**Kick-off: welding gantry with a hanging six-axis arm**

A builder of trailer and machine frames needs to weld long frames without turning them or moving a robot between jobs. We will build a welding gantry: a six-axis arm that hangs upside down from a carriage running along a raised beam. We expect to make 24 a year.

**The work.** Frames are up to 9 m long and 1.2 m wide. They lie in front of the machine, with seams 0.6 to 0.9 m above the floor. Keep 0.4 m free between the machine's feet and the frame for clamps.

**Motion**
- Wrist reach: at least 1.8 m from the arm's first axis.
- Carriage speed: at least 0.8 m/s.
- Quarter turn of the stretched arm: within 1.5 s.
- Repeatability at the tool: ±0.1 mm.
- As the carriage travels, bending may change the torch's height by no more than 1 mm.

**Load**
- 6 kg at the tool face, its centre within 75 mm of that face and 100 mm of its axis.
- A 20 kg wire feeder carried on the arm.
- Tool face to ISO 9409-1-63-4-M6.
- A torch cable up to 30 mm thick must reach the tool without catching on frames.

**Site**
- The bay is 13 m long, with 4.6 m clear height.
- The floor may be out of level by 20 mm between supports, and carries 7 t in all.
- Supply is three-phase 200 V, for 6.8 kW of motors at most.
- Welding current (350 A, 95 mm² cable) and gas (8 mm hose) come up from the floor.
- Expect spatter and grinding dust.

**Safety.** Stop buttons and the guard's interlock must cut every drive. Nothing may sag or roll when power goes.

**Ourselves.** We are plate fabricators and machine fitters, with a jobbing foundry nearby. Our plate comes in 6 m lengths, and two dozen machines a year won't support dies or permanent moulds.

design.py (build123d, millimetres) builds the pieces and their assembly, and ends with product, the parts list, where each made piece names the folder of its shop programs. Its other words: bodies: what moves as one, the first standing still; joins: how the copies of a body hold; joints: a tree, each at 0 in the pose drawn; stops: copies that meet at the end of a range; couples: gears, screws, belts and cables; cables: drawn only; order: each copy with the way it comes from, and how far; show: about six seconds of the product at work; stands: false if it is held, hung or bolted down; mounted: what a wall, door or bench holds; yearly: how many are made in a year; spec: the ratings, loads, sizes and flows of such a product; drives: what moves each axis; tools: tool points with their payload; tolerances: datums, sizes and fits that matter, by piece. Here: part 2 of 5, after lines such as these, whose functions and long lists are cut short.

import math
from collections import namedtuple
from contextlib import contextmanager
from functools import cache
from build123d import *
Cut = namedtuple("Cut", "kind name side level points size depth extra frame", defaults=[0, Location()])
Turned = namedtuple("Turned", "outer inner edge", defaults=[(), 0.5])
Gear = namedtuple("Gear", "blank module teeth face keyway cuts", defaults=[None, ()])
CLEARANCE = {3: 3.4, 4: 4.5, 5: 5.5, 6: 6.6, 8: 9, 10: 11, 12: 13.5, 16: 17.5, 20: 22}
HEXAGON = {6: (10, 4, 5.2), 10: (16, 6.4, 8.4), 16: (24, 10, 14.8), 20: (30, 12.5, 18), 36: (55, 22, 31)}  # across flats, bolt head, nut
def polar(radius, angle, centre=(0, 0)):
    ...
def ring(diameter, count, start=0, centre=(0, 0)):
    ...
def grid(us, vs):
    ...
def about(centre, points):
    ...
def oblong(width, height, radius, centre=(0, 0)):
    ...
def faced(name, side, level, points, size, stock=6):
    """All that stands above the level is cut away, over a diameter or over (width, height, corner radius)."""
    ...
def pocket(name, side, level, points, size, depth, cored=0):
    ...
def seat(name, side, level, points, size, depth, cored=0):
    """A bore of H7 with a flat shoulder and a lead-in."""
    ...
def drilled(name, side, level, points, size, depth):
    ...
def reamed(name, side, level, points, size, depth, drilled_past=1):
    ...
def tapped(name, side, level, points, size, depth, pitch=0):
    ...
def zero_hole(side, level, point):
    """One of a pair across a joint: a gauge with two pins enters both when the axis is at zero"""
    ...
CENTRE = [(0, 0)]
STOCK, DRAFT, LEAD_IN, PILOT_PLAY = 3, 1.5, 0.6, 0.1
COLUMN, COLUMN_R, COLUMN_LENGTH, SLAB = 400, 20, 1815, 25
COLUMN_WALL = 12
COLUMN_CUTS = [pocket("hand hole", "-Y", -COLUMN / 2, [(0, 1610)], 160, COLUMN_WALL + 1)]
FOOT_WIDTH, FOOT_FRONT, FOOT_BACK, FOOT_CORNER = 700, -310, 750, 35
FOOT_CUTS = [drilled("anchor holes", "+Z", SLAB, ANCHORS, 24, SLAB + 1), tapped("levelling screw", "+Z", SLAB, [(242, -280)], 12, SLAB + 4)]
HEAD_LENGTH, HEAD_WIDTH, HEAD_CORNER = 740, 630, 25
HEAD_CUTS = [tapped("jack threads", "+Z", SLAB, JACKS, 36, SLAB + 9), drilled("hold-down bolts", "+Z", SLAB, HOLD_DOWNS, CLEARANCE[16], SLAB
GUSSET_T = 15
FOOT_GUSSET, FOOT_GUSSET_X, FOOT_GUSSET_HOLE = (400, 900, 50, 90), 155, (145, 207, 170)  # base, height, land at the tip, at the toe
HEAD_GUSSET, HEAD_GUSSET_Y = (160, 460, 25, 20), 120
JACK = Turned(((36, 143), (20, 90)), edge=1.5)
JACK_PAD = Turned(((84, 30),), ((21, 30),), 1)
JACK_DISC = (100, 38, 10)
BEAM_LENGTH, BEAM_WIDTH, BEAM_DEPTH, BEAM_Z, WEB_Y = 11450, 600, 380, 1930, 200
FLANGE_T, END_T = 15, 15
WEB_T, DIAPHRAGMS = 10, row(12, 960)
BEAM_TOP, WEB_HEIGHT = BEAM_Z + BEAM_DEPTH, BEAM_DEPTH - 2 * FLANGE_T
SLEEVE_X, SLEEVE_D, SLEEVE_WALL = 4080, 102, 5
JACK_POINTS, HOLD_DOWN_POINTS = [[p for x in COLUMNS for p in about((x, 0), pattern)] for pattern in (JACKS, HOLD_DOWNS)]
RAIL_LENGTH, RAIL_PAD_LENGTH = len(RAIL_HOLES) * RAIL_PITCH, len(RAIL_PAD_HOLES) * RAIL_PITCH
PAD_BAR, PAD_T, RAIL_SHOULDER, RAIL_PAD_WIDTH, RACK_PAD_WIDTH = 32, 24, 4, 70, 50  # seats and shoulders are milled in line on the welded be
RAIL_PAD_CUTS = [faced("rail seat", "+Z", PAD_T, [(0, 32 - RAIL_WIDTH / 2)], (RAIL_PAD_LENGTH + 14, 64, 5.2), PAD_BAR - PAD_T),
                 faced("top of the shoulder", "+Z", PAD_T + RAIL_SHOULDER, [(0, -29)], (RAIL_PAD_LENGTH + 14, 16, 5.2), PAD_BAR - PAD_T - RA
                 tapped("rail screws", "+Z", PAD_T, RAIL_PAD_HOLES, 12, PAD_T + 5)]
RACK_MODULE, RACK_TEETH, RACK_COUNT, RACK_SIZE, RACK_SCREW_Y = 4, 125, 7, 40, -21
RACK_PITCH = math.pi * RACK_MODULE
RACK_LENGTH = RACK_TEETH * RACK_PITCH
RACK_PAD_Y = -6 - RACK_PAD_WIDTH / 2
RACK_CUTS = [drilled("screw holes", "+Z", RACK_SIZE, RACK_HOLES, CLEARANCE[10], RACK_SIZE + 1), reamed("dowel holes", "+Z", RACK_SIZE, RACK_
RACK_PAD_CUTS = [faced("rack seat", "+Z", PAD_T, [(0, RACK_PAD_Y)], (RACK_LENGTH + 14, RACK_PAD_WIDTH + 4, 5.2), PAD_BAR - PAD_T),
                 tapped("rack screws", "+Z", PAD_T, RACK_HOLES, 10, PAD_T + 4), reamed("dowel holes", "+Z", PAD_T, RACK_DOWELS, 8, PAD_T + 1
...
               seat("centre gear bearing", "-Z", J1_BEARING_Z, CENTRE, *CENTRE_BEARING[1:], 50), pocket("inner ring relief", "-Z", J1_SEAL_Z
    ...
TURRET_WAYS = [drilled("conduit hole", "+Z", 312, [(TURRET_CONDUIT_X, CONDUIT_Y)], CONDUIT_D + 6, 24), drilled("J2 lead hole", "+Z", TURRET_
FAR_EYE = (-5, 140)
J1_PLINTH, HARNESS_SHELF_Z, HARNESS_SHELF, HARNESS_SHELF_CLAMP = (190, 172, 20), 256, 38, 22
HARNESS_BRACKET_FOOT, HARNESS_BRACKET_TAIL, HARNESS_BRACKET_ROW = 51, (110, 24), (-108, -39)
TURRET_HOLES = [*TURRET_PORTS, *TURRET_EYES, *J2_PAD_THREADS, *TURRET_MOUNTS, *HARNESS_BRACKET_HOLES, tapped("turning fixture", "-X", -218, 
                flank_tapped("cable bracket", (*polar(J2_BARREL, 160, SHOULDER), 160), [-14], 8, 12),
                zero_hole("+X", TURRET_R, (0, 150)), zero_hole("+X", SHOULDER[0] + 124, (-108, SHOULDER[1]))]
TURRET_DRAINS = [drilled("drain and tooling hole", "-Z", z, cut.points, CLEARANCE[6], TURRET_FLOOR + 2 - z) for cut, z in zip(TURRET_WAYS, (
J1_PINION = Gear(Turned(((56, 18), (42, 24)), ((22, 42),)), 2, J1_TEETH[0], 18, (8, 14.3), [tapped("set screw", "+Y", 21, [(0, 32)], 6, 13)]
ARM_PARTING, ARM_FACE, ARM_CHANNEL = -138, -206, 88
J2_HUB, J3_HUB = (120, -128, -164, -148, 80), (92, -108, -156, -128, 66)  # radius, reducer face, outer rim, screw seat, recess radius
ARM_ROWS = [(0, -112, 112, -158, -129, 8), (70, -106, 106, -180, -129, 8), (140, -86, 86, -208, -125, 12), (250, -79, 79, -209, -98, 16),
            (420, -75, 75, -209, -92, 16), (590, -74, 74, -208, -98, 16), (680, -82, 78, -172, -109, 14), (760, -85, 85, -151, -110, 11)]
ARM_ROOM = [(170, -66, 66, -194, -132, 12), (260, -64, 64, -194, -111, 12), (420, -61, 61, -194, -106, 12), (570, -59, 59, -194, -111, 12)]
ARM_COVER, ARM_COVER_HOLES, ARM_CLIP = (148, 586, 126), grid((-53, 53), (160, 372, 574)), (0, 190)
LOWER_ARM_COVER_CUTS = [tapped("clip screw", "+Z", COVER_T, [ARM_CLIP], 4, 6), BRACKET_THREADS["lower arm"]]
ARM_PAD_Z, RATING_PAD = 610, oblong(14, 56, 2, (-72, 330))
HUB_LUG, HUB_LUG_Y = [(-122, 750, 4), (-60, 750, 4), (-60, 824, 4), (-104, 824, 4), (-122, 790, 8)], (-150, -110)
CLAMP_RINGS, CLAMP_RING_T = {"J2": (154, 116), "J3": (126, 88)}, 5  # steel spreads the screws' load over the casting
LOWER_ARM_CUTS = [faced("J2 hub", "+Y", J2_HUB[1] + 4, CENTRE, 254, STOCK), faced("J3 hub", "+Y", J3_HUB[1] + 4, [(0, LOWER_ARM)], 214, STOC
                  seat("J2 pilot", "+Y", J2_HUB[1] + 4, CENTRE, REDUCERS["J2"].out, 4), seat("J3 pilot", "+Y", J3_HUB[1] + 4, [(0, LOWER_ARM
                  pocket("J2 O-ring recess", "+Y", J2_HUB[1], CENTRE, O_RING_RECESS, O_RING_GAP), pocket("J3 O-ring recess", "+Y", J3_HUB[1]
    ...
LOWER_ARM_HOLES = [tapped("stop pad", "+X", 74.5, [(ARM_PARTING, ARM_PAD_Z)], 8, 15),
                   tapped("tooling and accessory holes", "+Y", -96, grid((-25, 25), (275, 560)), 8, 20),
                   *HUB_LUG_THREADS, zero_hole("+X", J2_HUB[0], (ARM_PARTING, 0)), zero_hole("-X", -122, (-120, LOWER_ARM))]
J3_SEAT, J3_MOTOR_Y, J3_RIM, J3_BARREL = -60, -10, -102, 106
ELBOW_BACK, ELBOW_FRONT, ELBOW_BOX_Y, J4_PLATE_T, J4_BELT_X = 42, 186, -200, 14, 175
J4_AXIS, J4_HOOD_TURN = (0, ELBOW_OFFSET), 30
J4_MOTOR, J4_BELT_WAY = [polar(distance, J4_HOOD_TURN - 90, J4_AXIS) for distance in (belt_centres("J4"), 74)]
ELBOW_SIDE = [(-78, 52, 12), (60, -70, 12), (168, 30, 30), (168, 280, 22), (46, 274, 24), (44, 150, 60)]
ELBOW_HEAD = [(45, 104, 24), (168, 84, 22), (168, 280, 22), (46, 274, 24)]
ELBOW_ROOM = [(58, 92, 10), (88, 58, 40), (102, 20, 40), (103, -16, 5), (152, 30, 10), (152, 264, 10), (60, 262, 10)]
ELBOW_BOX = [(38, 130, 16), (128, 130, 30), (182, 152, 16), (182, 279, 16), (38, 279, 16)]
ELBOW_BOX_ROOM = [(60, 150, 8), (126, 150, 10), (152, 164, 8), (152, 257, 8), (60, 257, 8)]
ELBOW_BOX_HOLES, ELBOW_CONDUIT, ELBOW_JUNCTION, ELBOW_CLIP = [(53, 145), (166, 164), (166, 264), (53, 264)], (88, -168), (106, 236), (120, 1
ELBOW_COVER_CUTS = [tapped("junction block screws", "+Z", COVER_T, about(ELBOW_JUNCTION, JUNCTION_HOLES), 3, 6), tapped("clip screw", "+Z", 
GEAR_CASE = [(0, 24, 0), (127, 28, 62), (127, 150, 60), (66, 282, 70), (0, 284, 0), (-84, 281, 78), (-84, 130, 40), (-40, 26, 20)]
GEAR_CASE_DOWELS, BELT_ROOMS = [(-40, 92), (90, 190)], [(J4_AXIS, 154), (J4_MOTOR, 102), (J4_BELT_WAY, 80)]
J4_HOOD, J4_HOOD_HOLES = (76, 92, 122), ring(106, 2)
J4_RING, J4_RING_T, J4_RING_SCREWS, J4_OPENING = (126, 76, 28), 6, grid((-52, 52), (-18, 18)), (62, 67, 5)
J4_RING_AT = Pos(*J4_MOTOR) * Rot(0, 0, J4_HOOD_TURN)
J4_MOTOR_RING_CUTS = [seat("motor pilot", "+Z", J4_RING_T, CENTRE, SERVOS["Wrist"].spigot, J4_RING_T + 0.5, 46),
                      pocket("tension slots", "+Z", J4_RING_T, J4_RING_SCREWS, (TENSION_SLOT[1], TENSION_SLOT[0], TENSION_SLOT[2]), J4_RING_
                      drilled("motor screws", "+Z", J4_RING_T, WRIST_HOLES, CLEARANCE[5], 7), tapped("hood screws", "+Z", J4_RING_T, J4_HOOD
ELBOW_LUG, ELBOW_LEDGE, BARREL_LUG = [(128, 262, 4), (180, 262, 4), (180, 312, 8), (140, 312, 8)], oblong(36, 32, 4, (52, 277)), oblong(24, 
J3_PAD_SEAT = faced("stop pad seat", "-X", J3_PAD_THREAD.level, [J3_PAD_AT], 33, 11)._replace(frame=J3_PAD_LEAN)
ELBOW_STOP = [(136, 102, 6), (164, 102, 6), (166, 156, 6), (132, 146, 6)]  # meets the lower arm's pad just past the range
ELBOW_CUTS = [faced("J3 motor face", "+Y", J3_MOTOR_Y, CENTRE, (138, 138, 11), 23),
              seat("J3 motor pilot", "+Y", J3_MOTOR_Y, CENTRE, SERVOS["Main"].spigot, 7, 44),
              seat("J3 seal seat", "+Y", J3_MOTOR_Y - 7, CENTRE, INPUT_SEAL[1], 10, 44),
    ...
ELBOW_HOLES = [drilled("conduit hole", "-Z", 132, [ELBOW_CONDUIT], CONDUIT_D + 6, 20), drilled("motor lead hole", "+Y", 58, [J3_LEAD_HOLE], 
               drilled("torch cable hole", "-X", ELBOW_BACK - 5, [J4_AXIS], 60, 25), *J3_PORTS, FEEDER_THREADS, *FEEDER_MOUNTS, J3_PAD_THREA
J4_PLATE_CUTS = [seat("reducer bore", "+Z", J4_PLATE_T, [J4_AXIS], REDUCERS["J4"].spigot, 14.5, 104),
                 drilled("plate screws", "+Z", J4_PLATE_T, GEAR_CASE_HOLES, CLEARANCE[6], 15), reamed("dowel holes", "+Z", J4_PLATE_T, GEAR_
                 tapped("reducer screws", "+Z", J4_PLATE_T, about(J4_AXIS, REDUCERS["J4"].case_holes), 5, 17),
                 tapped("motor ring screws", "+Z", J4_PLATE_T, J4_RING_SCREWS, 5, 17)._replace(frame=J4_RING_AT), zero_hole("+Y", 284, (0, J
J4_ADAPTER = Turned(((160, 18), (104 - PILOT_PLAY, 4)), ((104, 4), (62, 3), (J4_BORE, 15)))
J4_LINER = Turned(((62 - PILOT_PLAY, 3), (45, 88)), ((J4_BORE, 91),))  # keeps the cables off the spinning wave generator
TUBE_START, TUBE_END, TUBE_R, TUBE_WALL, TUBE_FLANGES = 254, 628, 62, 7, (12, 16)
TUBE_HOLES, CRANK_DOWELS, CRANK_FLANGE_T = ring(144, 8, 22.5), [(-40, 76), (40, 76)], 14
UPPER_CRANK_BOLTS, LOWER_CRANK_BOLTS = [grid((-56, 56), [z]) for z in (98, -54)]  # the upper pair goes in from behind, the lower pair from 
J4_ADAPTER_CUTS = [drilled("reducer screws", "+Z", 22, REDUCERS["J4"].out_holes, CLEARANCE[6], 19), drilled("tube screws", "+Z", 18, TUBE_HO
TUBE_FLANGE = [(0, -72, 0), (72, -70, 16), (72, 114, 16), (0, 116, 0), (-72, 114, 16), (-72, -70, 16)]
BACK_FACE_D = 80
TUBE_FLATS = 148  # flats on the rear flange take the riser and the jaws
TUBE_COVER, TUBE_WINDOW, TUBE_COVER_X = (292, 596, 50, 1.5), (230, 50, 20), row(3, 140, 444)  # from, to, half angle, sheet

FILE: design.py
FOREARM_TUBE_HOLES = [tapped("cover screws", "-Y", -TUBE_R, grid(TUBE_COVER_X, [0]), 4, 9)._replace(frame=Rot(turn, 0, 0)) for turn in (-42, 42)]
FOREARM_COVER_HOLES = [cut._replace(kind="drill", level=-TUBE_R - TUBE_COVER[3], size=CLEARANCE[4], depth=3) for cut in FOREARM_TUBE_HOLES]
FOREARM_TUBE_CUTS = [faced("front flange", "+X", TUBE_END, [(0, 22)], (170, 250, 32)),
                     drilled("upper wrist arm screws", "+X", TUBE_END, UPPER_CRANK_BOLTS, CLEARANCE[10], 22), tapped("lower wrist arm screws", "+X", TUBE_END, LOWER_CRANK_BOLTS, 10, 22),
                     reamed("dowel holes", "+X", TUBE_END, CRANK_DOWELS, 6, 10),
                     Cut("back", "screw seats", "+X", TUBE_END - TUBE_FLANGES[1], [(y + math.copysign(21, y), z + 21) for y, z in UPPER_CRANK_BOLTS], BACK_FACE_D, 8),
                     faced("rear flange", "-X", TUBE_START, CENTRE, 172, 5), pocket("room for the screw heads", "-X", TUBE_START, CENTRE, 102, 20, 98),
                     seat("pilot", "-X", TUBE_START, CENTRE, 104, 5, 102), tapped("adapter screws", "-X", TUBE_START, TUBE_HOLES, 6, 18)]

CRANK_FACE, CRANK_SEAT, CRANK_INNER, CRANK_HOUSE, J5_ZERO = -86, -78, -58, 10, 9
J5_AXIS, WRIST_MOTOR_Z = (FOREARM, 0), 82
J5_MOTOR, J6_MOTOR = [(FOREARM - math.sqrt(belt_centres(joint) ** 2 - WRIST_MOTOR_Z ** 2), WRIST_MOTOR_Z) for joint in ("J5", "J6")]
BELT_ENDS = {"J4": (J4_MOTOR, J4_AXIS), "J5": (J5_MOTOR, J5_AXIS), "J6": (J6_MOTOR, J5_AXIS)}
CRANK = [(638, 24, 10), (800, 24, 60), (1079, -71, 55.9), (1115, 35, 55.9), (835, 131, 70), (638, 131, 10)]
CRANK_CHEEK = [(634, -66, 5), (690, -58, 40), (750, -28, 60), (800, 40, 5), (634, 40, 5)]
MOTOR_HOUSE = [(634, 25, 10), (826, 25, 14), (826, 130, 14), (634, 130, 10)]
MOTOR_ROOM = [(658, 37, 12), (808, 37, 12), (808, 118, 12), (658, 118, 12)]
CRANK_RELIEF = [(836, 28, 8), (975, -19, 8), (985, 62, 8), (836, 114, 8)]
BELT_COVER_DEPTH, BELT_COVER_WALL, BELT_COVER_SEAT = 48, 4, 42
BELT_COVER_HOLES = [(647, 33), (647, 122), (750, 31), (826, 123), (925, -11), (960, 80), (1093.5, 0)]
BELT_COVER_CUTS = [faced("rim", "+Y", CRANK_FACE, [(868, 38)], (540, 230, 32), 5),
                   pocket("screw seats", "-Y", CRANK_FACE - BELT_COVER_DEPTH, BELT_COVER_HOLES, 7.8, BELT_COVER_DEPTH - BELT_COVER_SEAT)]
BELT_COVER_DRILLING = [drilled("screw holes", "+Y", CRANK_FACE, BELT_COVER_HOLES, CLEARANCE[4], BELT_COVER_SEAT + 1)]
MOTOR_HOOD, MOTOR_HOOD_DEPTH = [(646, 28, 8), (823, 28, 12), (823, 127, 12), (646, 127, 8)], 36
MOTOR_HOOD_HOLES = [(652, 34), (652, 121), (815, 35), (815, 120)]
WRIST_ARM_CUTS = [faced("belt side", "-Y", CRANK_FACE, [(864, 30)], (540, 230, 32), STOCK),
                  pocket("motor pilot slots", "-Y", CRANK_FACE, [J5_MOTOR, J6_MOTOR], (SERVOS["Wrist"].spigot + 2 * TENSION_TRAVEL, 50.2, 25), 12),
                  pocket("motor screw slots", "-Y", CRANK_FACE, about(J5_MOTOR, WRIST_HOLES) + about(J6_MOTOR, WRIST_HOLES), TENSION_SLOT, 12),
                  faced("hood face", "+Y", CRANK_HOUSE, [(743.5, 78)], (196, 126, 11), STOCK),
                  faced("motor seats", "+Y", CRANK_SEAT, [(732.5, WRIST_MOTOR_Z)], (147, 68, 11), STOCK),
                  pocket("reducer room", "+Y", CRANK_INNER, [J5_AXIS], 92, CRANK_INNER - CRANK_SEAT),
                  seat("reducer bore", "+Y", CRANK_SEAT, [J5_AXIS], REDUCERS["J5"].spigot, 8.5),
                  faced("flange", "-X", TUBE_END, [(-8, 30)], (190, 270, 32)),
                  pocket("torch cable way", "-X", TUBE_END, [(0, -2)], 48, 22), drilled("harness way", "-X", TUBE_END, [(-14, 45)], 18, 34),
                  tapped("upper flange screws", "-X", TUBE_END, UPPER_CRANK_BOLTS, 10, 23), drilled("lower flange screws", "-X", TUBE_END, LOWER_CRANK_BOLTS, CLEARANCE[10], 21),
                  reamed("dowel holes", "-X", TUBE_END, CRANK_DOWELS, 6, 11),
                  pocket("screw seats", "-Z", -74, [(TUBE_END + CRANK_FLANGE_T + 7, y) for y, _ in LOWER_CRANK_BOLTS], (14, 26, 4.2), 30)]
CHEEK_THREADS = [tapped("torch cable guide", "-Y", CRANK_FACE, [(671, -2), (671, 17), (740, 17)], 4, 10)]
WRIST_ARM_HOLES = [tapped("cover screws", "-Y", CRANK_FACE, BELT_COVER_HOLES, 4, 12), tapped("reducer screws", "+Y", CRANK_SEAT, about(J5_AXIS, REDUCERS["J5"].case_holes), 3, 10),
                   tapped("hood screws", "+Y", CRANK_HOUSE, MOTOR_HOOD_HOLES, 4, 12), *CHEEK_THREADS, zero_hole("+X", FOREARM + 55, (-72, J5_ZERO))]
PULLEY_Y, BELT_Y = -87, {"J5": -102, "J6": -120}

WRIST_BORE, LINER_SEAL, J6_TEETH = 36, (40, 47, 4), (22, 58)  # a 350 A torch cable of up to 30 passes with its end fitting
BODY_SIDES, BODY_R, BODY_FOOT, FOOT_R, MITRE_Y, MITRE = (-52, -22), 37, (33, 52), 56, -sum(J6_TEETH) / 2, (1, 20, 20)  # mitre: module, teeth, mounting distance
RING_HOLES, BEARING, BOND_GAP = ring(101, 6), (8, 16, 5), 0.02  # the small bearings are set in removable retaining compound
RING_PILOT, GEAR_FLOOR, J6_PORT = 78, 39, tapped("J6 grease port", "+Y", FOOT_R, [(0, 44)], 8, 27, 1)
WRIST_BODY_CUTS = [faced("foot", "+Z", BODY_FOOT[1], CENTRE, 146, STOCK),
                   seat("ring pilot", "+Z", BODY_FOOT[1], CENTRE, RING_PILOT, 2.3), pocket("gear room", "+Z", BODY_FOOT[1] - 2, CENTRE, 64, 11),
                   pocket("pinion room", "+Z", BODY_FOOT[1], [(0, MITRE_Y)], 26, 13), pocket("torch cable way", "+Z", GEAR_FLOOR, CENTRE, 41, 9),
                   seat("seal seat", "+Z", GEAR_FLOOR, CENTRE, *LINER_SEAL[1:], 41),
                   drilled("shaft hole", "+Z", GEAR_FLOOR, [(0, MITRE_Y)], 13, 20), seat("bearing bore", "+Z", GEAR_FLOOR, [(0, MITRE_Y)], BEARING[1] + BOND_GAP, 15, 13),
                   tapped("ring screws", "+Z", BODY_FOOT[1], RING_HOLES, 4, 10),
                   faced("flat of the foot", "-Y", 0.5 - FOOT_R, [(0, 8)], (150, 110, 25), 4), faced("reducer side", "-Y", BODY_SIDES[0], [(0, -6)], (104, 82, 11), 3.5),
                   seat("mitre room", "-Y", BODY_SIDES[0], CENTRE, 45, 36), seat("sleeve seat", "-Y", BODY_SIDES[0], CENTRE, 50, 3, 45),
                   drilled("reducer screws", "-Y", BODY_SIDES[0], REDUCERS["J5"].out_holes, CLEARANCE[4], 36),
                   faced("screw seat", "+Y", BODY_SIDES[1], [(0, -8)], (96, 80, 9), 5)]
WRIST_BODY_HOLES = [J6_PORT, zero_hole("-X", -BODY_R, (-44, -J5_ZERO))]
J6_SLEEVE = Turned(((50, 3), (34, 2), (20, 53)), ((24, 3), (17, 8.5), (13, 1.5), (BEARING[1] + 2 * BOND_GAP, 45)), 0.3)
CROSS_SHAFT, CROSS_SHAFT_Y, SHAFT_FLAT, J6_PULLEY_AT = Turned(((BEARING[0] - BOND_GAP, 78),)), MITRE_Y - 9, 0.5, 108
CROSS_SHAFT_CUTS = [faced("flats", "+Y", 4 - SHAFT_FLAT, [(0, 7), (0, 62.5)], (24, 7, 3), 1)]
LONG_SPACER, SHORT_SPACER = [Turned(((15.9, length),), ((13, length),), 0.2) for length in (35, 5)]
J6_PINION = Gear(Turned(((24, 8), (10, 1), (BEARING[0] - BOND_GAP, 30)), edge=0.3), 1, J6_TEETH[0], 8, None, [faced("flat", "+Y", 4 - SHAFT_FLAT, [(0, 32)], (24, 7, 3), 1)])
J6_GEAR = Gear(Turned(((60, 8), (55, 9)), ((46, 17),), 0.3), 1, J6_TEETH[1], 8, (4, 24.8), [tapped("set screw", "+Y", 27.5, [(0, 12.5)], 4, 8)])
J6_RING = Turned(((RING_PILOT, 2), (110, 10)), ((REDUCERS["J6"].spigot, 12),))
J6_RING_CUTS = [drilled("ring screws", "+Z", 12, RING_HOLES, CLEARANCE[4], 11), tapped("reducer screws", "+Z", 12, REDUCERS["J6"].case_holes, 3, 12), zero_hole("+Y", 55, (0, 7))]
J6_LINER = Turned(((52 - PILOT_PLAY, 2), (LINER_SEAL[0], 55)), ((WRIST_BORE, 57),), 0.5)  # keeps the torch cable off the wave generator, and the grease in
TOOL_CIRCLE, TOOL_FLANGE = 63, Turned(((80, 15),), ((REDUCERS["J6"].out, 3), (52, 2), (WRIST_BORE, 4), (40, 6)))  # tool face to ISO 9409-1-63-4-M6
TOOL_FLANGE_CUTS = [drilled("reducer screws", "+Z", 15, REDUCERS["J6"].out_holes, CLEARANCE[3], 13), pocket("counterbores", "+Z", 15, REDUCERS["J6"].out_holes, 6.5, 9),
                    tapped("tool screws", "+Z", 15, ring(TOOL_CIRCLE, 4, 45), 6, 15), reamed("tool dowel", "+Z", 15, ring(TOOL_CIRCLE, 1), 6, 13), zero_hole("+Y", 40, (0, 9))]


# ======== Modelling aids
WAYS = {"+X": (1, 0, 0), "-X": (-1, 0, 0), "+Y": (0, 1, 0), "-Y": (0, -1, 0), "+Z": (0, 0, 1), "-Z": (0, 0, -1)}
ON_FLOOR = (Align.CENTER, Align.CENTER, Align.MIN)


def spot(side, level, point):
    u, v = point
    return Vector({"X": (level, u, v), "Y": (u, level, v), "Z": (u, v, level)}[side[1]])


def on(side, level, point=(0, 0)):
    """The place on a side of a piece whose z axis points out of it."""
    return Plane(spot(side, level, point), x_dir=(0, 1, 0) if side[1] == "X" else (1, 0, 0), z_dir=WAYS[side]).location


def mouths(cut, frame=Location()):
    return [frame * cut.frame * on(cut.side, cut.level, point) for point in cut.points]


def outline(corners, inset=0):
    """A face from corners (u, v, radius) that run anticlockwise, set in all round."""
    edges, ends = [], []
    for before, (u, v, radius), after in zip([corners[-1], *corners], corners, [*corners[1:], corners[0]]):
        corner = Vector(u, v)
        come, go = (corner - Vector(*before[:2])).normalized(), (Vector(*after[:2]) - corner).normalized()
        turn = math.atan2(come.cross(go).Z, come.dot(go))
        inward = Vector(0, 0, 1).cross(come + go).normalized()
        corner += inward * (inset / math.cos(turn / 2))
        radius = max(radius - inset * math.copysign(1, turn), 1) if radius else 0
        leg, rise = radius * abs(math.tan(turn / 2)), math.copysign(radius / math.cos(turn / 2) - radius, turn)
        ends.append((corner - come * leg, corner + inward * rise, corner + go * leg, radius))
    for (start, middle, end, radius), following in zip(ends, [*ends[1:], ends[0]]):
        edges += [Edge.make_three_point_arc(start, middle, end)] if radius else []
        edges.append(Edge.make_line(end, following[0]))
    return Face(Wire(edges))


def prism(corners, axis, start, end):
    """An outline drawn straight along an axis."""
    plane = {"X": Plane.YZ.offset(start), "Y": Plane.XZ.offset(-start), "Z": Plane.XY.offset(start)}[axis]
    return Solid.extrude(plane * outline(corners), Vector(WAYS["+" + axis]) * (end - start))


def drafted(corners, axis, parting, end, edge=0, draft=DRAFT, inset=0):
    """An outline drawn from a parting along Y or Z with draft, its far edge rounded."""
    planes = [Plane.XZ.offset(-level) if axis == "Y" else Plane.XY.offset(level) for level in (parting, end)]
    lean = abs(end - parting) * math.tan(math.radians(draft))
    with BuildPart() as block:
        loft([planes[0] * outline(corners, inset), planes[1] * outline(corners, inset + lean)], ruled=True)
        if edge:
            fillet(block.edges().group_by(getattr(Axis, axis))[-1 if end > parting else 0], edge)
    return block.part


def lofted(rows, parting, count=17):
    """A link along Z through rows (z, x0, x1, y0, y1, corner radius), drafted both ways from y = parting."""
    rates = [[(v - u) / (b[0] - a[0]) for u, v in zip(a, b)] for a, b in zip(rows, rows[1:])]
    slopes = [rates[0], *([2 * p * q / (p + q) if p * q > 0 else 0 for p, q in zip(a, b)] for a, b in zip(rates, rates[1:])), rates[-1]]
    sections, lean = [], math.tan(math.radians(DRAFT))
    for i in range(count):
        z = rows[0][0] + (rows[-1][0] - rows[0][0]) * i / (count - 1)
        k = min(sum(r[0] <= z for r in rows), len(rows) - 1) - 1
        h = rows[k + 1][0] - rows[k][0]
        t = (z - rows[k][0]) / h
        _, x0, x1, y0, y1, r = [(1 + 2 * t) * (1 - t) ** 2 * a + t * (1 - t) ** 2 * h * p + t * t * (3 - 2 * t) * b + t * t * (t - 1) * h * q
                                for a, b, p, q in zip(rows[k], rows[k + 1], slopes[k], slopes[k + 1])]
        low, high = lean * (parting - y0), lean * (y1 - parting)
        corners = [(x0, parting, 0), (x0 + low, y0, r), (x1 - low, y0, r), (x1, parting, 0), (x1 - high, y1, r), (x0 + high, y1, r)]
        sections.append((Plane.XY.offset(z) * outline(corners)).outer_wire())
    return Solid.make_loft(sections)


def revolved(profile, place=Location()):
    """A profile of (radius, z) turned about the z axis of a place."""
    return place * Solid.revolve(Face(Wire.make_polygon([(r, 0, z) for r, z in profile])), 360, Axis.Z)


def rod(diameter, start, end, place=Location()):
    return place * Solid.make_cylinder(diameter / 2, abs(end - start), Plane.XY.offset(min(start, end)))


def barrel(centre, radius, parting, ends, edges):
    """A joint's drum along Y, drafted both ways from the parting, with rounded rims."""
    lean = math.tan(math.radians(DRAFT))
    corners = [(0, ends[0], 0), (radius - lean * (parting - ends[0]), ends[0], edges[0]), (radius, parting, 0),
               (radius - lean * (ends[1] - parting), ends[1], edges[1]), (0, ends[1], 0)]
    return Pos(centre[0], 0, centre[1]) * Solid.revolve(outline(corners), 360, Axis.Y)


def hole_depth(cut):
    """How deep the full diameter of the drill goes."""
    return cut.depth + {"tap": math.ceil(2 * cut.extra), "ream": cut.extra, "drill": 0}[cut.kind]


def drill_size(cut):
    return round(cut.size - {"tap": cut.extra, "ream": 0.2, "drill": 0}[cut.kind], 2)


def cutter(cut):
    """What one feature takes away, at the origin, opening toward +z."""
    if cut.kind in ("drill", "ream", "tap"):
        r, deep = drill_size(cut) / 2, hole_depth(cut)
        mouth = [(cut.size / 2, -cut.depth), (r, -cut.depth)] if cut.kind != "drill" else []
        return revolved([(0, 0.5), (cut.size / 2, 0.5), *mouth[:1 + bool(cut.extra)], (r, -deep), (0, -deep - r * math.tan(math.radians(31)))])
    if cut.kind == "seat":
        r = cut.size / 2
        return revolved([(0, 0), (r + LEAD_IN, 0), (r, -LEAD_IN), (r, -cut.depth), (0, -cut.depth)])
    end = cut.depth if cut.kind == "face" else -cut.depth
    return prism(oblong(*cut.size), "Z", 0, end) if isinstance(cut.size, tuple) else rod(cut.size, 0, end)


def machine(cuts):
    """Cuts the features, one pattern after another, from the part that is being built."""
    for cut in cuts:
        tool = cutter(cut)
        with Locations(*mouths(cut)):
            add(tool, mode=Mode.SUBTRACT)

def contour(steps, edge, sign):
    """(radius, z) along the outside (sign 1) or the bore (sign -1) of a turned piece, its standing edges chamfered."""
    points, z = [], 0
    for k, (d, length) in enumerate(steps):
        r = d / 2
        free = [not 0 <= n < len(steps) or sign * (d - steps[n][0]) > 2 * edge for n in (k - 1, k + 1)]
        points += [(r - sign * edge, z), (r, z + edge)] if free[0] else [(r, z)]
        z += length
        points += [(r, z - edge), (r - sign * edge, z)] if free[1] else [(r, z)]
    return points


def length_of(shape):
    return sum(length for _, length in shape.outer)


def turned(shape, cuts=()):
    inside = contour(shape.inner, shape.edge, -1) or [(0, 0), (0, length_of(shape))]
    with BuildPart() as part:
        with BuildSketch(Plane.XZ):
            Polygon(*contour(shape.outer, shape.edge, 1), *inside[::-1], align=None)
        revolve(axis=Axis.Z)
        machine(cuts)
    return part.part


def backlash(module):
    return 0.04 + 0.03 * module


def toothed(module, teeth):
    """The face of a 20 degree involute gear with a tooth on +x."""
    pitch, angle = module * teeth / 2, math.radians(20)
    base, tip, root = pitch * math.cos(angle), pitch + module, pitch - 1.25 * module
    involute = lambda r: math.tan(math.acos(min(base / r, 1))) - math.acos(min(base / r, 1))
    half = lambda r: math.degrees((math.pi * module / 2 - backlash(module)) / (2 * pitch) + involute(pitch) - involute(r))
    corner = 0.6 * module
    low, edges = max(base, root + corner), []
    foot = lambda rise, run, side: polar(root + rise * corner, side[0] + side[1] * (half(low) + math.degrees(run * corner / root)))
    radii = [low + (tip - low) * t for t in (0, 0.1, 0.3, 0.6, 1)]
    for k in range(teeth):
        middle, following = 360 * k / teeth, 360 * (k + 1) / teeth
        up, down = [polar(r, middle - half(r)) for r in radii], [polar(r, middle + half(r)) for r in radii[::-1]]
        fall, climb = [[foot(rise, run, side) for rise, run in ((1, 0), (0.33, 0.16), (0, 0.5))] for side in ((middle, 1), (following, -1))]
        edges += [Edge.make_spline([Vector(p) for p in up]), Edge.make_three_point_arc(up[-1], polar(tip, middle), down[0]), Edge.make_spline([Vector(p) for p in down])]
        edges += [Edge.make_three_point_arc(*arc) for arc in (fall, (fall[2], polar(root, (middle + following) / 2), climb[2]), climb)]
        edges += [Edge.make_line(down[-1], fall[0]), Edge.make_line(climb[0], polar(low, following - half(low)))] if low > root + corner else []
    return Face(Wire(edges))


def cut_keyway(keyway, length):
    if keyway:
        Box(keyway[1], keyway[0], length, align=(Align.MIN, Align.CENTER, Align.MIN), mode=Mode.SUBTRACT)


def gear(spec):
    rim = spec.module * (spec.teeth - 3)
    with BuildPart() as part:
        add(turned(spec.blank._replace(outer=((rim, spec.face), *spec.blank.outer[1:]))))
        cut_keyway(spec.keyway, length_of(spec.blank))
        machine(spec.cuts)
        with BuildSketch():
            add(toothed(spec.module, spec.teeth))
            Circle(rim / 2 - 1, mode=Mode.SUBTRACT)
        extrude(amount=spec.face)
    return part.part


def toothed_step(spec):
    """Tip radius and top of the step above a pulley's flange."""
    steps = spec.blank.outer[:spec.blank.outer.index(max(spec.blank.outer)) + 2]
    return steps[-1][0] / 2, sum(length for _, length in steps)


def pulley(spec):
    tip, top = toothed_step(spec)
    with BuildPart() as part:
        add(turned(spec.blank))
        with BuildSketch(Plane.XY.offset(top)):
            with PolarLocations(tip - GROOVE[1] + 4, spec.teeth):
                SlotOverall(8, GROOVE[0])
        extrude(amount=-PULLEY_FACE, mode=Mode.SUBTRACT)
        cut_keyway(spec.keyway, length_of(spec.blank))
        machine(spec.cuts)
    return part.part


def plate(corners, thickness, holes=(), cuts=(), inset=0):
    """A cut plate with holes (points, diameter) and features that are machined afterwards."""
    with BuildPart() as part:
        with BuildSketch():
            add(outline(corners, inset))
            for points, diameter in holes:
                with Locations(*points):
                    Circle(diameter / 2, mode=Mode.SUBTRACT)
        extrude(amount=thickness)
        machine(cuts)
    return part.part


def clipped(width, front, back, corner):
    """A rectangle with its corners cut off."""
    x = width / 2
    return [(u, v, 0) for u, v in ((corner - x, front), (x - corner, front), (x, front + corner), (x, back - corner),
                                   (x - corner, back), (corner - x, back), (-x, back - corner), (-x, front + corner))]


def gusset(size, thickness, holes=()):
    base, height, tip, toe = size
    return plate([(0, 0, 0), (base, 0, 0), (base, toe, 0), (tip, height, 0), (0, height, 0)], thickness, holes)


def bar(size, cuts=(), centre=(0, 0)):
    with BuildPart() as part:
        with Locations(centre):
            Box(*size, align=ON_FLOOR)
        machine(cuts)
    return part.part


def box_tube(width, height, wall, radius, length, plane=Plane.XY, cuts=()):
    with BuildPart() as part:
        with BuildSketch(plane):
            RectangleRounded(width, height, radius)
            RectangleRounded(width - 2 * wall, height - 2 * wall, radius - wall, mode=Mode.SUBTRACT)
        extrude(amount=length)
        machine(cuts)
    return part.part


# ======== Columns
def make_column_tube():
    return box_tube(COLUMN, COLUMN, COLUMN_WALL, COLUMN_R, COLUMN_LENGTH, cuts=COLUMN_CUTS)


def make_foot_plate():
    return plate(clipped(FOOT_WIDTH, FOOT_FRONT, FOOT_BACK, FOOT_CORNER), SLAB, cuts=FOOT_CUTS)


def make_head_plate():
    return plate(clipped(HEAD_LENGTH, -HEAD_WIDTH / 2, HEAD_WIDTH / 2, HEAD_CORNER), SLAB, cuts=HEAD_CUTS)


def make_foot_gusset():
    return gusset(FOOT_GUSSET, GUSSET_T, [([FOOT_GUSSET_HOLE[:2]], FOOT_GUSSET_HOLE[2])])


def make_head_gusset():
    return gusset(HEAD_GUSSET, GUSSET_T)


def make_jack_screw():
    flats, head, _ = HEXAGON[36]
    with BuildPart() as part:
        with BuildSketch():
            RegularPolygon(flats / 2, 6, major_radius=False)
        extrude(amount=-head)
        with BuildSketch(Plane.XZ):
            Polygon((0, 0), (JACK.outer[0][0] / 2, 0), *contour(JACK.outer, JACK.edge, 1)[2:], (0, length_of(JACK)), align=None)
        revolve(axis=Axis.Z)
    return part.part


def make_jack_pad():
    return turned(JACK_PAD)


def make_jack_disc():
    with BuildPart() as part:
        with BuildSketch():
            Circle(JACK_DISC[0] / 2)
            Circle(JACK_DISC[1] / 2, mode=Mode.SUBTRACT)
        extrude(amount=JACK_DISC[2])
    return part.part


# ======== Beam
def half_beam(width, side=1):
    """Flanges and webs are butt-welded from two lengths and ground flush."""
    return oblong(BEAM_LENGTH / 2, width, 0, (side * BEAM_LENGTH / 4, 0))


def make_bottom_flange():
    return plate(half_beam(BEAM_WIDTH), FLANGE_T, [([p for p in points if p[0] > 0], d) for points, d in ((JACK_POINTS, 24), (HOLD_DOWN_POINTS, 20))])


def make_left_top_flange():
    return plate(half_beam(BEAM_WIDTH, -1), FLANGE_T, cuts=LEFT_TOP_FLANGE_CUTS)


def make_right_top_flange():
    return plate(half_beam(BEAM_WIDTH), FLANGE_T, cuts=RIGHT_TOP_FLANGE_CUTS)


def make_web():
    return plate(half_beam(WEB_HEIGHT), WEB_T, [([(SLEEVE_X, 0)], SLEEVE_D + 0.4)])


def make_diaphragm():
    return plate(clipped(2 * (WEB_Y - WEB_T), -WEB_HEIGHT / 2, WEB_HEIGHT / 2, 25), WEB_T, [(CENTRE, 160)])


def make_end_plate():
    return plate(oblong(BEAM_WIDTH, BEAM_DEPTH, 3), END_T)


def make_lifting_sleeve():
    with BuildPart() as part:
        with BuildSketch():
            Circle(SLEEVE_D / 2)
            Circle(SLEEVE_D / 2 - SLEEVE_WALL, mode=Mode.SUBTRACT)
        extrude(amount=WEB_Y + 3, both=True)
    return part.part


def make_rail_pad():
    return bar((RAIL_PAD_LENGTH - 1, RAIL_PAD_WIDTH, PAD_BAR), RAIL_PAD_CUTS)


def make_rack_pad():
    return bar((RACK_LENGTH - 1, RACK_PAD_WIDTH, PAD_BAR), RACK_PAD_CUTS, (0, RACK_PAD_Y))


def make_rack():
    m, slope = RACK_MODULE, math.tan(math.radians(20))
    half = (RACK_PITCH / 2 + backlash(m)) / 2
    with BuildPart() as part:
        with BuildSketch():
            with Locations((0, m - RACK_SIZE / 2)):
                Rectangle(RACK_LENGTH - 0.4, RACK_SIZE)
            with GridLocations(RACK_PITCH, 1, RACK_TEETH + 1, 1):
                Polygon((1.25 * m * slope - half, -1.25 * m), (half - 1.25 * m * slope, -1.25 * m), (half + m * slope, m), (-half - m * slope, m), align=None, mode=Mode.SUBTRACT)
        extrude(amount=RACK_SIZE)
        machine(RACK_CUTS)
    return part.part


def make_stop_block():
    return bar(STOP_BLOCK, STOP_CUTS)


def make_buffer_block():
    return bar(BUFFER_BLOCK, BUFFER_BLOCK_CUTS)


def make_striker():
    return bar(STRIKER)


def make_switch_flag():
    return bar(CAM_BAR, CAM_CUTS)


def make_trough_arm():
    width, height, wall, length = TROUGH_ARM
    return box_tube(width, height, wall, 2 * wall, -length, Plane.XZ)


def make_glide_rail():
    width, height, wall, length = GLIDE_RAIL
    return box_tube(width, height, wall, 2 * wall, length, Plane.YZ)


def make_cable_trough():
    length, width, height, t = TROUGH
    with BuildPart() as part:
        with BuildSketch(Plane.YZ):
            add(outline([(-width / 2, 0, 2 * t), (width / 2, 0, 2 * t), (width / 2, height, 0), (width / 2 - t, height, 0),
                         (width / 2 - t, t, t), (t - width / 2, t, t), (t - width / 2, height, 0), (-width / 2, height, 0)]))
        extrude(amount=length / 2, both=True)
        for points, diameter in TROUGH_HOLES:
            with Locations(*points):
                Hole(diameter / 2)
        with BuildSketch():
            with Locations(TROUGH_FEED):
                RectangleRounded(*FEED_OPENING)
        extrude(amount=t, mode=Mode.SUBTRACT)
    return part.part


# ======== Carriage
def make_carriage_plate(cuts=(*DECK_SEATS, *DECK_CUTS)):
    return plate(oblong(DECK_LENGTH, DECK_BACK - DECK_FRONT, 0, (0, (DECK_BACK + DECK_FRONT) / 2)), DECK_T, [([PINION_AT], 100)], cuts)


def make_skirt():
    return plate(oblong(DECK_LENGTH, SKIRT_HEIGHT, 2, (0, -SKIRT_HEIGHT / 2)), SKIRT_T, cuts=SKIRT_CUTS)


def make_keeper():
    return bar(KEEPER, KEEPER_CUTS)


def make_keeper_post():
    return bar(KEEPER_POST, KEEPER_POST_CUTS)


def make_rear_keeper():
    return bar(REAR_KEEPER, REAR_KEEPER_CUTS, (0, (KEEPER_POST[1] - REAR_KEEPER[1]) / 2))


def make_chain_stand():
    side, wall, length = CHAIN_STAND
    section = Plane((-length / 2, 0, side / 2), x_dir=(0, 1, 0), z_dir=(1, 0, 0))
    return box_tube(side, side, wall, 2 * wall, length, section, CHAIN_STAND_CUTS)


def make_eye_pad():
    return bar(EYE_PAD, EYE_PAD_CUTS)


def make_cantilever():
    section = Plane((0, BOOM_TAIL, BOOM_HEIGHT / 2), x_dir=(1, 0, 0), z_dir=(0, -1, 0))
    return box_tube(BOOM_WIDTH, BOOM_HEIGHT, BOOM_WALL, BOOM_R, BOOM_TAIL - BOOM_TIP, section, [*BOOM_TOOLING, *BOOM_CUTS, BOOM_WINDOW, *BOOM_HOLES])


def make_cantilever_cap():
    return plate(oblong(BOOM_WIDTH, BOOM_HEIGHT, BOOM_R, (0, BOOM_HEIGHT / 2)), CAP_T, inset=3)


def make_cantilever_gusset():
    return gusset(BOOM_GUSSET, RIB_T)


def make_robot_pad():
    width, length, thickness, corner = ROBOT_PAD
    return plate(clipped(length, -width / 2, width / 2, corner), thickness, [(ROBOT_PAD_TOOLING, CLEARANCE[6])], [ROBOT_PAD_WINDOW, *ROBOT_PAD_CUTS])


def make_mast_tube():
    return box_tube(MAST[0], MAST[0], MAST[1], 2 * MAST[1], MAST[2])


def make_mast_foot():
    return plate(oblong(MAST_FOOT[0], MAST_FOOT[0], 6), MAST_FOOT[1], [(MAST_HOLES, 12)])


def make_mast_gusset():
    return gusset(MAST_GUSSET, 8)


def make_hanger_tube():
    return box_tube(HANGER[0], HANGER[0], HANGER[1], 2 * HANGER[1], HANGER[2])


def make_hanger_plate():
    return plate(oblong(*HANGER_PLATE[:2], 6), HANGER_PLATE[2], [(HANGER_PLATE_HOLES, CLEARANCE[6])])


def make_greaser_guard():
    length, leg, t = GUARD
    with BuildPart() as part:
        with BuildSketch(Plane.YZ):
            Polygon((0, 0), (GUARD_FOOT, 0), (GUARD_FOOT, t), (t, t), (t, leg), (0, leg), align=None)
        extrude(amount=length / 2, both=True)
        machine(GUARD_CUTS)
    return part.part


def make_gearbox_plate():
    """Swings about its one close hole to set the mesh."""
    return plate(oblong(*GEARBOX_PLATE[:2], 10), GEARBOX_PLATE[2], cuts=GEARBOX_PLATE_CUTS)


def make_adjuster_block():
    return bar(ADJUSTER, ADJUSTER_CUTS)


def make_track_pinion():
    return gear(TRACK_PINION)


# ======== Arm base
def grease_rib(side):
    """One half of the rib round J1's grease way, drafted from the middle of the deck"""
    width, height, start, end = GREASE_RIB
    return drafted(oblong(width, end - start, 5, (0, (start + end) / 2)), "Z", GREASE_WAY_Z, GREASE_WAY_Z + side * height / 2, 3)


@cache
def base_skin():
    with BuildPart() as skin:
        add(drafted(oblong(200, 2 * BOX_HALF, 12, (BOX_BACK + 94, 0)), "Z", -STOCK, BOX_TOP + STOCK))
        add([drafted(oblong(180, 2 * (BOX_HALF + proud), 6, (BOX_BACK + 96, 0)), "Z", -STOCK, height) for proud, height in BOX_STEPS])
        add(revolved([(0, 128), (203, 128), (205, 170), (0, 170)]), mode=Mode.SUBTRACT)
        add(drafted([(u, v, 30) for u, v, _ in clipped(BASE_SQUARE, -BASE_SQUARE / 2, BASE_SQUARE / 2, 32)], "Z", -STOCK, BASE_FOOT + 2, 4))
        add(revolved([(0, 0), (BASE_R + 4, 0), (BASE_R + 3, BASE_FOOT + 2), (BASE_R, BASE_FOOT + 8), (BASE_R - 3, BASE_HEIGHT + STOCK), (0, BASE_HEIGHT + STOCK)]))
        add(revolved([(0, 94), (98, 94), (104, 82), (164, 82), (170, 88), (172, 140), (0, 140)]), mode=Mode.SUBTRACT)  # reducer well
        add(revolved([(0, 78), (25, 78), (24, J1_STOP_Z + STOCK), (0, J1_STOP_Z + STOCK)], Pos(-J1_STOP_R, 0)))
        add(grease_rib(1))
        width, proud, height = DATUM_PAD
        add([Rot(0, 0, turn) * drafted(oblong(4 * proud, width, 2, (BASE_SQUARE / 2 - proud, 0)), "Z", -STOCK, height) for turn in (-90, 0, 90)])
    return skin.part


@cache
def base_room():
    with BuildPart() as room:
        add(revolved([(0, -10), (172, -10), (170, 60), (162, 68), (96, 68), (86, BASE_DECK[0] - STOCK), (0, BASE_DECK[0] - STOCK)]))
        add(grease_rib(-1), mode=Mode.SUBTRACT)
        add(prism([(-303, BOX_FLOOR, 6), (-130, BOX_FLOOR, 0), (-130, 62, 0), (-180, 62, 6), (-195, 114, 6), (-217, 114, 4), (-217, 146, 6), (-303, 146, 6)], "Y", -96, 96))
        add(prism(oblong(76, 144, 6, (-260, 0)), "Z", 140, BOX_TOP + 10))
        add(prism(oblong(144, 100, 8, (0, 78)), "X", BOX_BACK - 12, -300))
    return room.part


def make_base():
    with BuildPart() as part:
        add(base_skin())
        add(base_room(), mode=Mode.SUBTRACT)
        machine(BASE_CUTS + BASE_HOLES + BASE_SIDE_HOLES + HARNESS_POST_HOLES + [J1_GREASE_WAY, J1_OUTLET])
    return part.part


def make_battery_lid():
    return plate(oblong(104, 208, 8, (-261, 0)), COVER_T, [(LID_HOLES, CLEARANCE[5])], BATTERY_LID_CUTS)


def make_connector_plate():
    holes = [(CONNECTOR_HOLES, CLEARANCE[5]), *[([point], shell + 0.4) for point, shell in CONNECTORS.values()], ([WELD_INLET], 20.4), ([GAS_INLET], 10.4), ([BASE_EARTH], CLEARANCE[6])]
    return plate(oblong(200, 150, 8, (0, 79)), COVER_T, holes)


def make_battery_board():
    return plate(oblong(*BOARD[:2], 0), BOARD[2], [(BOARD_HOLES, 3.2)])


def make_cable_tube():
    return turned(CABLE_TUBE, CABLE_TUBE_CUTS)


# ======== Holders of J1's harness
CLAMP_ON_POST, CLAMP_ON_BRACKET = on("-Y", -COVER_T, (0, HARNESS_POST_CLAMP)), on("+Y", 0, (0, HARNESS_SHELF_CLAMP)) * Rot(0, 0, 180)


def angle_holes(middle):
    return [(about(middle, ANGLE_SCREWS), CLEARANCE[6]), (about(middle, ANGLE_DOWELS), ANGLE_DOWEL_HOLE)]


def harness_angle(foot, height, middle, clamp, tail=None):
    """A bent strip as wide as the clamp: the foot lies on z = 0 toward -y, and the upright's back is y = 0."""
    with BuildPart() as part:
        with BuildSketch(Plane.YZ):
            add(outline([(-foot, 0, 0), (0, 0, BRACKET_BEND_R + COVER_T), (0, height, 0), (-COVER_T, height, 0), (-COVER_T, COVER_T, BRACKET_BEND_R), (-foot, COVER_T, 0)]))
        extrude(amount=HARNESS_CLAMP[0] / 2, both=True)
        if tail:
            with Locations((-HARNESS_CLAMP[0] / 2, -foot)):
                Box(*tail, COVER_T, align=(Align.MAX, Align.MIN, Align.MIN))
        across = part.edges().filter_by(lambda edge: math.isclose(edge.length, COVER_T))
        fillet(across, BRACKET_CORNER)
        for points, diameter in angle_holes(middle):
            with Locations(*points):
                Hole(diameter / 2)
        machine([cut._replace(frame=clamp) for cut in CLAMP_SEAT_CUTS])
    return part.part


def make_harness_post():
    with BuildPart() as part:
        add(harness_angle(HARNESS_POST_FOOT, HARNESS_POST_HEIGHT, HARNESS_POST_ROW, CLAMP_ON_POST))
        machine([pocket("eye", "+Y", 0, [(0, HARNESS_EYE_Z)], HARNESS_EYE, COVER_T)])
    return part.part


def make_harness_bracket():
    return harness_angle(HARNESS_BRACKET_FOOT, HARNESS_SHELF, HARNESS_BRACKET_ROW, CLAMP_ON_BRACKET, HARNESS_BRACKET_TAIL)


def make_harness_clamp():
    """Each groove is shallower than its line, and squeezes it against the plate below."""
    with BuildPart() as part:
        Box(*HARNESS_CLAMP, align=ON_FLOOR)
        with BuildSketch(Plane.XZ):
            for d, lane in HARNESS.values():
                with Locations((lane, 0)):
                    SlotOverall(2 * (d - HARNESS_SQUEEZE), d, rotation=90)
        extrude(amount=HARNESS_CLAMP[1], both=True, mode=Mode.SUBTRACT)
        chamfer(part.edges(Select.LAST).filter_by(lambda edge: edge.center().Z > 0.1), 0.8)
        with Locations(*CLAMP_PEGS):
            add(make_stud(*CLAMP_PEG))
        machine(CLAMP_CUTS)
    return part.part

# ======== Turret
@cache
def turret_skin():
    with BuildPart() as skin:
        with BuildSketch(Plane.XZ):
            add(outline([(0, TURRET_SEAT - STOCK, 0), (TURRET_R, TURRET_SEAT - STOCK, 0), (TURRET_R, 196, 40), (TURRET_R - 8, TURRET_DECK + 2, 24), (0, TURRET_DECK + 2, 0)]))
        revolve(axis=Axis.Z)
        eaves = TURRET_DECK - 200 * math.tan(math.radians(DRAFT))
        add(prism([(-200, 100, 0), (200, 100, 0), (200, eaves, 0), (0, TURRET_DECK, 0), (-200, eaves, 0)], "X", -200, 200), mode=Mode.INTERSECT)
        add(drafted(TURRET_BOX, "Y", 0, TURRET_BOX_Y - STOCK))
        depth, width, end = J2_PAD_BOSS
        add([Pos(x, 0, z) * Rot(0, -facing, 0) * drafted(oblong(depth, width, 6, (-depth / 2, 0)), "Y", 0, end) for x, z, facing in J2_PAD_FLANKS])
        add(drafted(TOWER, "Y", 0, TOWER_HALF, 6))
        add(drafted(TOWER, "Y", 0, -TOWER_HALF, 6))
        add(lofted(NECK, 0, 11))
        add(barrel(SHOULDER, J2_BARREL, 0, (J2_RIM - STOCK, 12), (5, 10)))
    return skin.part


@cache
def turret_room():
    top = TURRET_DECK - 5 - TURRET_WALL
    with BuildPart() as room:
        add(revolved([(0, TURRET_FLOOR), (170, TURRET_FLOOR), (178, TURRET_FLOOR + 8), (173, top - 10), (163, top), (0, top)]))
        add(prism(TURRET_BOX_ROOM, "Y", TURRET_BOX_Y - 10, -14))
        add(prism(oblong(*J1_PLINTH, (J1_MOTOR[0] - 11, 0)), "Z", 190, J1_MOTOR_Z + STOCK), mode=Mode.SUBTRACT)
        add([rod(J1_BOSS[0], J1_BEARING_Z, J1_BOSS[1]), rod(36, top - 12, TURRET_DECK, Pos(*FAR_EYE))], mode=Mode.SUBTRACT)
        add(prism(oblong(156, 156, 22, J1_MOTOR), "Z", J1_MOTOR_Z + STOCK, TOWER_TOP + 15))
        add(rod(56, 170, J1_MOTOR_Z + 10, Pos(*J1_MOTOR)))
        add(lofted(NECK_ROOM, 0, 5))
        add(revolved([(0, 125), (95, 125), (95, J1_BEARING_Z), (25, J1_BEARING_Z), (25, 220), (0, 220)]))
        for start, span, floor in TURRET_POCKETS:
            add(Rot(0, 0, start) * Solid.revolve(Plane.XZ * outline([(134, 125, 0), (178, 125, 0), (177, floor, 8), (135, floor, 8)]), span, Axis.Z))
    return room.part


def drive_room(centre, name, seat_y, rim_y, motor_y):
    """The cored way through a barrel: reducer room, shaft hole and motor recess."""
    spec, place = REDUCERS[name], on("+Y", 0, centre)
    floor, wide, narrow = seat_y + spec.back + 2, spec.od / 2 - 2, spec.spigot / 2 - 4
    with BuildPart() as room:
        add(revolved([(0, rim_y - 10), (wide, rim_y - 10), (wide, seat_y - STOCK), (narrow, seat_y - STOCK), (narrow, floor + 2), (22, floor + 2), (22, 20), (0, 20)], place))
        add(prism(oblong(132, 132, 12, centre), "Y", motor_y + STOCK, 45))
    return room.part


def make_turret():
    with BuildPart() as part:
        add(turret_skin())
        add(turret_room(), mode=Mode.SUBTRACT)
        add(drive_room(SHOULDER, "J2", J2_SEAT, J2_RIM, J2_MOTOR_Y), mode=Mode.SUBTRACT)
        machine(TURRET_CUTS + TURRET_WAYS + TURRET_HOLES + TURRET_DRAINS)
    return part.part


def make_turret_cover():
    return plate(TURRET_BOX, COVER_T, [(TURRET_BOX_HOLES, CLEARANCE[5]), ([GAS_AT], 10.4), ([TERMINAL_AT], 20.4)], TURRET_COVER_CUTS, 6)


def make_clip_bracket():
    """The foot lies on z = 0, and the tongue rises toward +y from the x axis."""
    tip, inner_corner = polar(BRACKET_TONGUE, BRACKET_RISE), -COVER_T * math.tan(math.radians(BRACKET_RISE / 2))
    with BuildPart() as part:
        with BuildSketch(Plane.YZ):
            add(outline([(-BRACKET_FOOT, 0, 0), (0, 0, BRACKET_BEND_R + COVER_T), (*tip, 0), (*polar(COVER_T, BRACKET_RISE + 90, tip), 0),
                         (inner_corner, COVER_T, BRACKET_BEND_R), (-BRACKET_FOOT, COVER_T, 0)]))
        extrude(amount=BRACKET_WIDTH / 2, both=True)
        fillet(part.edges().filter_by(lambda edge: math.isclose(edge.length, COVER_T)), BRACKET_CORNER)
        with Locations(*BRACKET_HOLES):
            Hole(CLEARANCE[4] / 2)
        machine([BRACKET_CLIP])
    return part.part


def make_j1_pinion():
    return gear(J1_PINION)


# ======== Lower arm
@cache
def lower_arm_skin():
    with BuildPart() as skin:
        add(lofted(ARM_ROWS, ARM_PARTING, 23))
        add([drafted(HUB_LUG, "Y", ARM_PARTING, y) for y in HUB_LUG_Y])
        add([drafted(RATING_PAD, "Y", ARM_PARTING, y) for y in (-146, -106)])
        for z, (radius, face, rim, _, _) in ((0, J2_HUB), (LOWER_ARM, J3_HUB)):
            add(barrel((0, z), radius, ARM_PARTING, (rim, face + 4 + STOCK), (14, 3)))
    return skin.part


@cache
def lower_arm_room():
    with BuildPart() as room:
        add(prism([(-230, 40, 0), (-153, 40, 0), (-140, 200, 0), (-134, LOWER_ARM - 40, 0), (-230, LOWER_ARM - 40, 0)], "X", -ARM_CHANNEL / 2, ARM_CHANNEL / 2))
        add(lofted(ARM_ROOM, -160, 9))
        for z, (_, _, _, floor, radius) in ((0, J2_HUB), (LOWER_ARM, J3_HUB)):
            add(revolved([(0, floor - STOCK), (radius - 1, floor - STOCK), (radius + 2, floor - 2 * STOCK), (radius + 2, -230), (0, -230)], on("+Y", 0, (0, z))))
    return room.part


def make_lower_arm():
    with BuildPart() as part:
        add(lower_arm_skin())
        add(lower_arm_room(), mode=Mode.SUBTRACT)
        machine(LOWER_ARM_CUTS + LOWER_ARM_HOLES)
    return part.part


def clamp_ring(joint):
    outside, bore = CLAMP_RINGS[joint]
    with BuildPart() as part:
        with BuildSketch():
            Circle(outside / 2)
            Circle(bore / 2, mode=Mode.SUBTRACT)
            with Locations(*REDUCERS[joint].out_holes):
                Circle(10.5 / 2, mode=Mode.SUBTRACT)
        extrude(amount=CLAMP_RING_T)
    return part.part


def make_j2_clamp_ring():
    return clamp_ring("J2")


def make_j3_clamp_ring():
    return clamp_ring("J3")


def make_lower_arm_cover():
    start, end, width = ARM_COVER
    return plate(oblong(width, end - start, 8, (0, (start + end) / 2)), COVER_T, [(ARM_COVER_HOLES, CLEARANCE[5])], LOWER_ARM_COVER_CUTS)


# ======== Elbow
@cache
def elbow_skin():
    with BuildPart() as skin:
        add(prism(GEAR_CASE, "X", 140, ELBOW_FRONT + STOCK))
        add(prism([(152, -130, 0), (200, -130, 0), (200, 130, 0), (156, 130, 0), (148, 0, 0)], "Z", 0, 300), mode=Mode.INTERSECT)
        add(drafted(ELBOW_SIDE, "Y", 0, -86, 9))
        add(drafted(ELBOW_SIDE, "Y", 0, 9, 6))
        add(drafted(ELBOW_HEAD, "Y", 0, 56, 18, inset=1))
        add(drafted(ELBOW_BOX, "Y", 0, ELBOW_BOX_Y - STOCK))
        add(drafted(ELBOW_LUG, "Y", 0, -104, 2))
        add([drafted(ELBOW_LEDGE, "Y", 0, y) for y in (-82, 18)])
        add([drafted(BARREL_LUG, "Y", 0, y) for y in (-58, 2)])
        add(drafted(ELBOW_STOP, "Y", -80, -155, 2))
        add(barrel((0, 0), J3_BARREL, 0, (J3_RIM - STOCK, 12), (5, 8)))
    return skin.part


@cache
def elbow_room():
    with BuildPart() as room:
        add(prism(ELBOW_ROOM, "Y", -75, -3))
        add(prism(oblong(92, 140, 12, (106, 188)), "Y", -10, 46))
        add(prism(ELBOW_BOX_ROOM, "Y", ELBOW_BOX_Y - 10, -70))
        for centre, diameter in BELT_ROOMS:
            add(rod(diameter - 2 * STOCK, STOCK - 20, 10, on("+X", ELBOW_FRONT, centre)))
    return room.part


def make_elbow_housing():
    with BuildPart() as part:
        add(elbow_skin())
        add(elbow_room(), mode=Mode.SUBTRACT)
        add(drive_room((0, 0), "J3", J3_SEAT, J3_RIM, J3_MOTOR_Y), mode=Mode.SUBTRACT)
        machine([*ELBOW_CUTS, J3_PAD_SEAT, *ELBOW_HOLES])
    return part.part


def make_elbow_cover():
    return plate(ELBOW_BOX, COVER_T, [(ELBOW_BOX_HOLES, CLEARANCE[5])], ELBOW_COVER_CUTS, 6)


def make_j4_plate(cuts=J4_PLATE_CUTS):
    with BuildPart() as part:
        with BuildSketch():
            add(outline(GEAR_CASE))
            with Locations(J4_RING_AT):
                RectangleRounded(*J4_OPENING, mode=Mode.SUBTRACT)
        extrude(amount=J4_PLATE_T)
        machine(cuts)
    return part.part


def make_j4_motor_ring():
    """Slides with the motor to tension the belt."""
    return plate(oblong(*J4_RING), J4_RING_T, cuts=J4_MOTOR_RING_CUTS)


def make_j4_motor_hood():
    depth, width, height = J4_HOOD
    with BuildPart() as part:
        add(drafted(oblong(width, depth, 13), "Z", 0, height, 10, 0.5))
        add(prism(oblong(118, 20, 9), "Z", 0, 5))
        add(drafted(oblong(width, depth, 13), "Z", 0, height - 3, 7, 0.5, 3), mode=Mode.SUBTRACT)
        with Locations(*J4_HOOD_HOLES):
            Hole(CLEARANCE[4] / 2)
        add(rod(18, -10, 10, on("+X", width / 2, (0, 24))), mode=Mode.SUBTRACT)  # lead hole
    return part.part


def make_j4_motor_pulley():
    return pulley(PULLEYS["J4 motor"])


def make_j4_driven_pulley():
    return pulley(PULLEYS["J4 driven"])


# ======== Forearm
def make_j4_liner():
    return turned(J4_LINER)


def make_j4_adapter():
    return turned(J4_ADAPTER, J4_ADAPTER_CUTS)


@cache
def forearm_tube_skin():
    rear, front = TUBE_START + TUBE_FLANGES[0], TUBE_END - TUBE_FLANGES[1]
    with BuildPart() as skin:
        add(prism(TUBE_FLANGE, "X", front - 10, TUBE_END + 10))
        add(prism([(front - 1, -80, 0), (700, -80, 0), (700, 80, 0), (front - 1, 80, 0), (front - 3, 0, 0)], "Z", -100, 150), mode=Mode.INTERSECT)
        add(revolved([(0, TUBE_START - 10), (80, TUBE_START - 10), (80, rear + 1), (TUBE_R + 3, rear + 4), (TUBE_R, rear + 10),
                      (TUBE_R, front - 10), (TUBE_R + 3, front - 3), (TUBE_R + 3, TUBE_END), (0, TUBE_END)], on("+X", 0)))
        for y in (-7, 7):
            add(drafted([(front - 50, 52, 3), (front + 4, 52, 3), (front + 4, 108, 3)], "Y", 0, y, 2))
        flat = TUBE_FLATS / 2
        add(prism([(TUBE_START - 3, -flat, 0), (TUBE_END + 3, -flat, 0), (TUBE_END + 5, 0, 0), (TUBE_END + 3, flat, 0), (TUBE_START - 3, flat, 0), (TUBE_START - 5, 0, 0)], "Z", -100, 150), mode=Mode.INTERSECT)
    return skin.part


def forearm_tube_room(past=10):
    bore = TUBE_R - TUBE_WALL
    return revolved([(0, TUBE_START - past), (49, TUBE_START - past), (49, TUBE_START + 12), (bore, TUBE_START + 30), (bore, TUBE_END + past), (0, TUBE_END + past)], on("+X", 0))


def make_forearm_tube():
    with BuildPart() as part:
        add(forearm_tube_skin())
        add(forearm_tube_room(), mode=Mode.SUBTRACT)
        add(forearm_window(), mode=Mode.SUBTRACT)
        machine(FOREARM_TUBE_CUTS + FOREARM_TUBE_HOLES)
    return part.part


def forearm_window():
    return prism(oblong(*TUBE_WINDOW, (TUBE_COVER_X[1], 0)), "Y", -TUBE_R - 8, -40)


def make_forearm_cover():
    start, end, half, t = TUBE_COVER
    with BuildPart() as part:
        with BuildSketch(Plane.YZ.offset(start)):
            with BuildLine():
                inner, outer = [CenterArc((0, 0), radius, 180 - half, 2 * half) for radius in (TUBE_R, TUBE_R + t)]
                Line(inner @ 0, outer @ 0)
                Line(inner @ 1, outer @ 1)
            make_face()
        extrude(amount=end - start)
        machine(FOREARM_COVER_HOLES)
    return part.part


@cache
def wrist_arm_skin():
    parting = CRANK_FACE - STOCK
    with BuildPart() as skin:
        add(drafted(CRANK, "Y", parting, CRANK_INNER, 6))
        add(drafted(MOTOR_HOUSE, "Y", parting, CRANK_HOUSE + STOCK))
        add(drafted(CRANK_CHEEK, "Y", parting, -70, 3))
        add(drafted([(TUBE_END - 5.5, -74, 6), (647, -74, 6), (647, 118, 6), (TUBE_END - 5.5, 118, 6)], "Y", parting, 80, draft=1.2)
            & prism([(-100, -76, 0), (72, -70, 16), (72, 114, 16), (-100, 120, 0)], "X", 600, 660))
    return skin.part
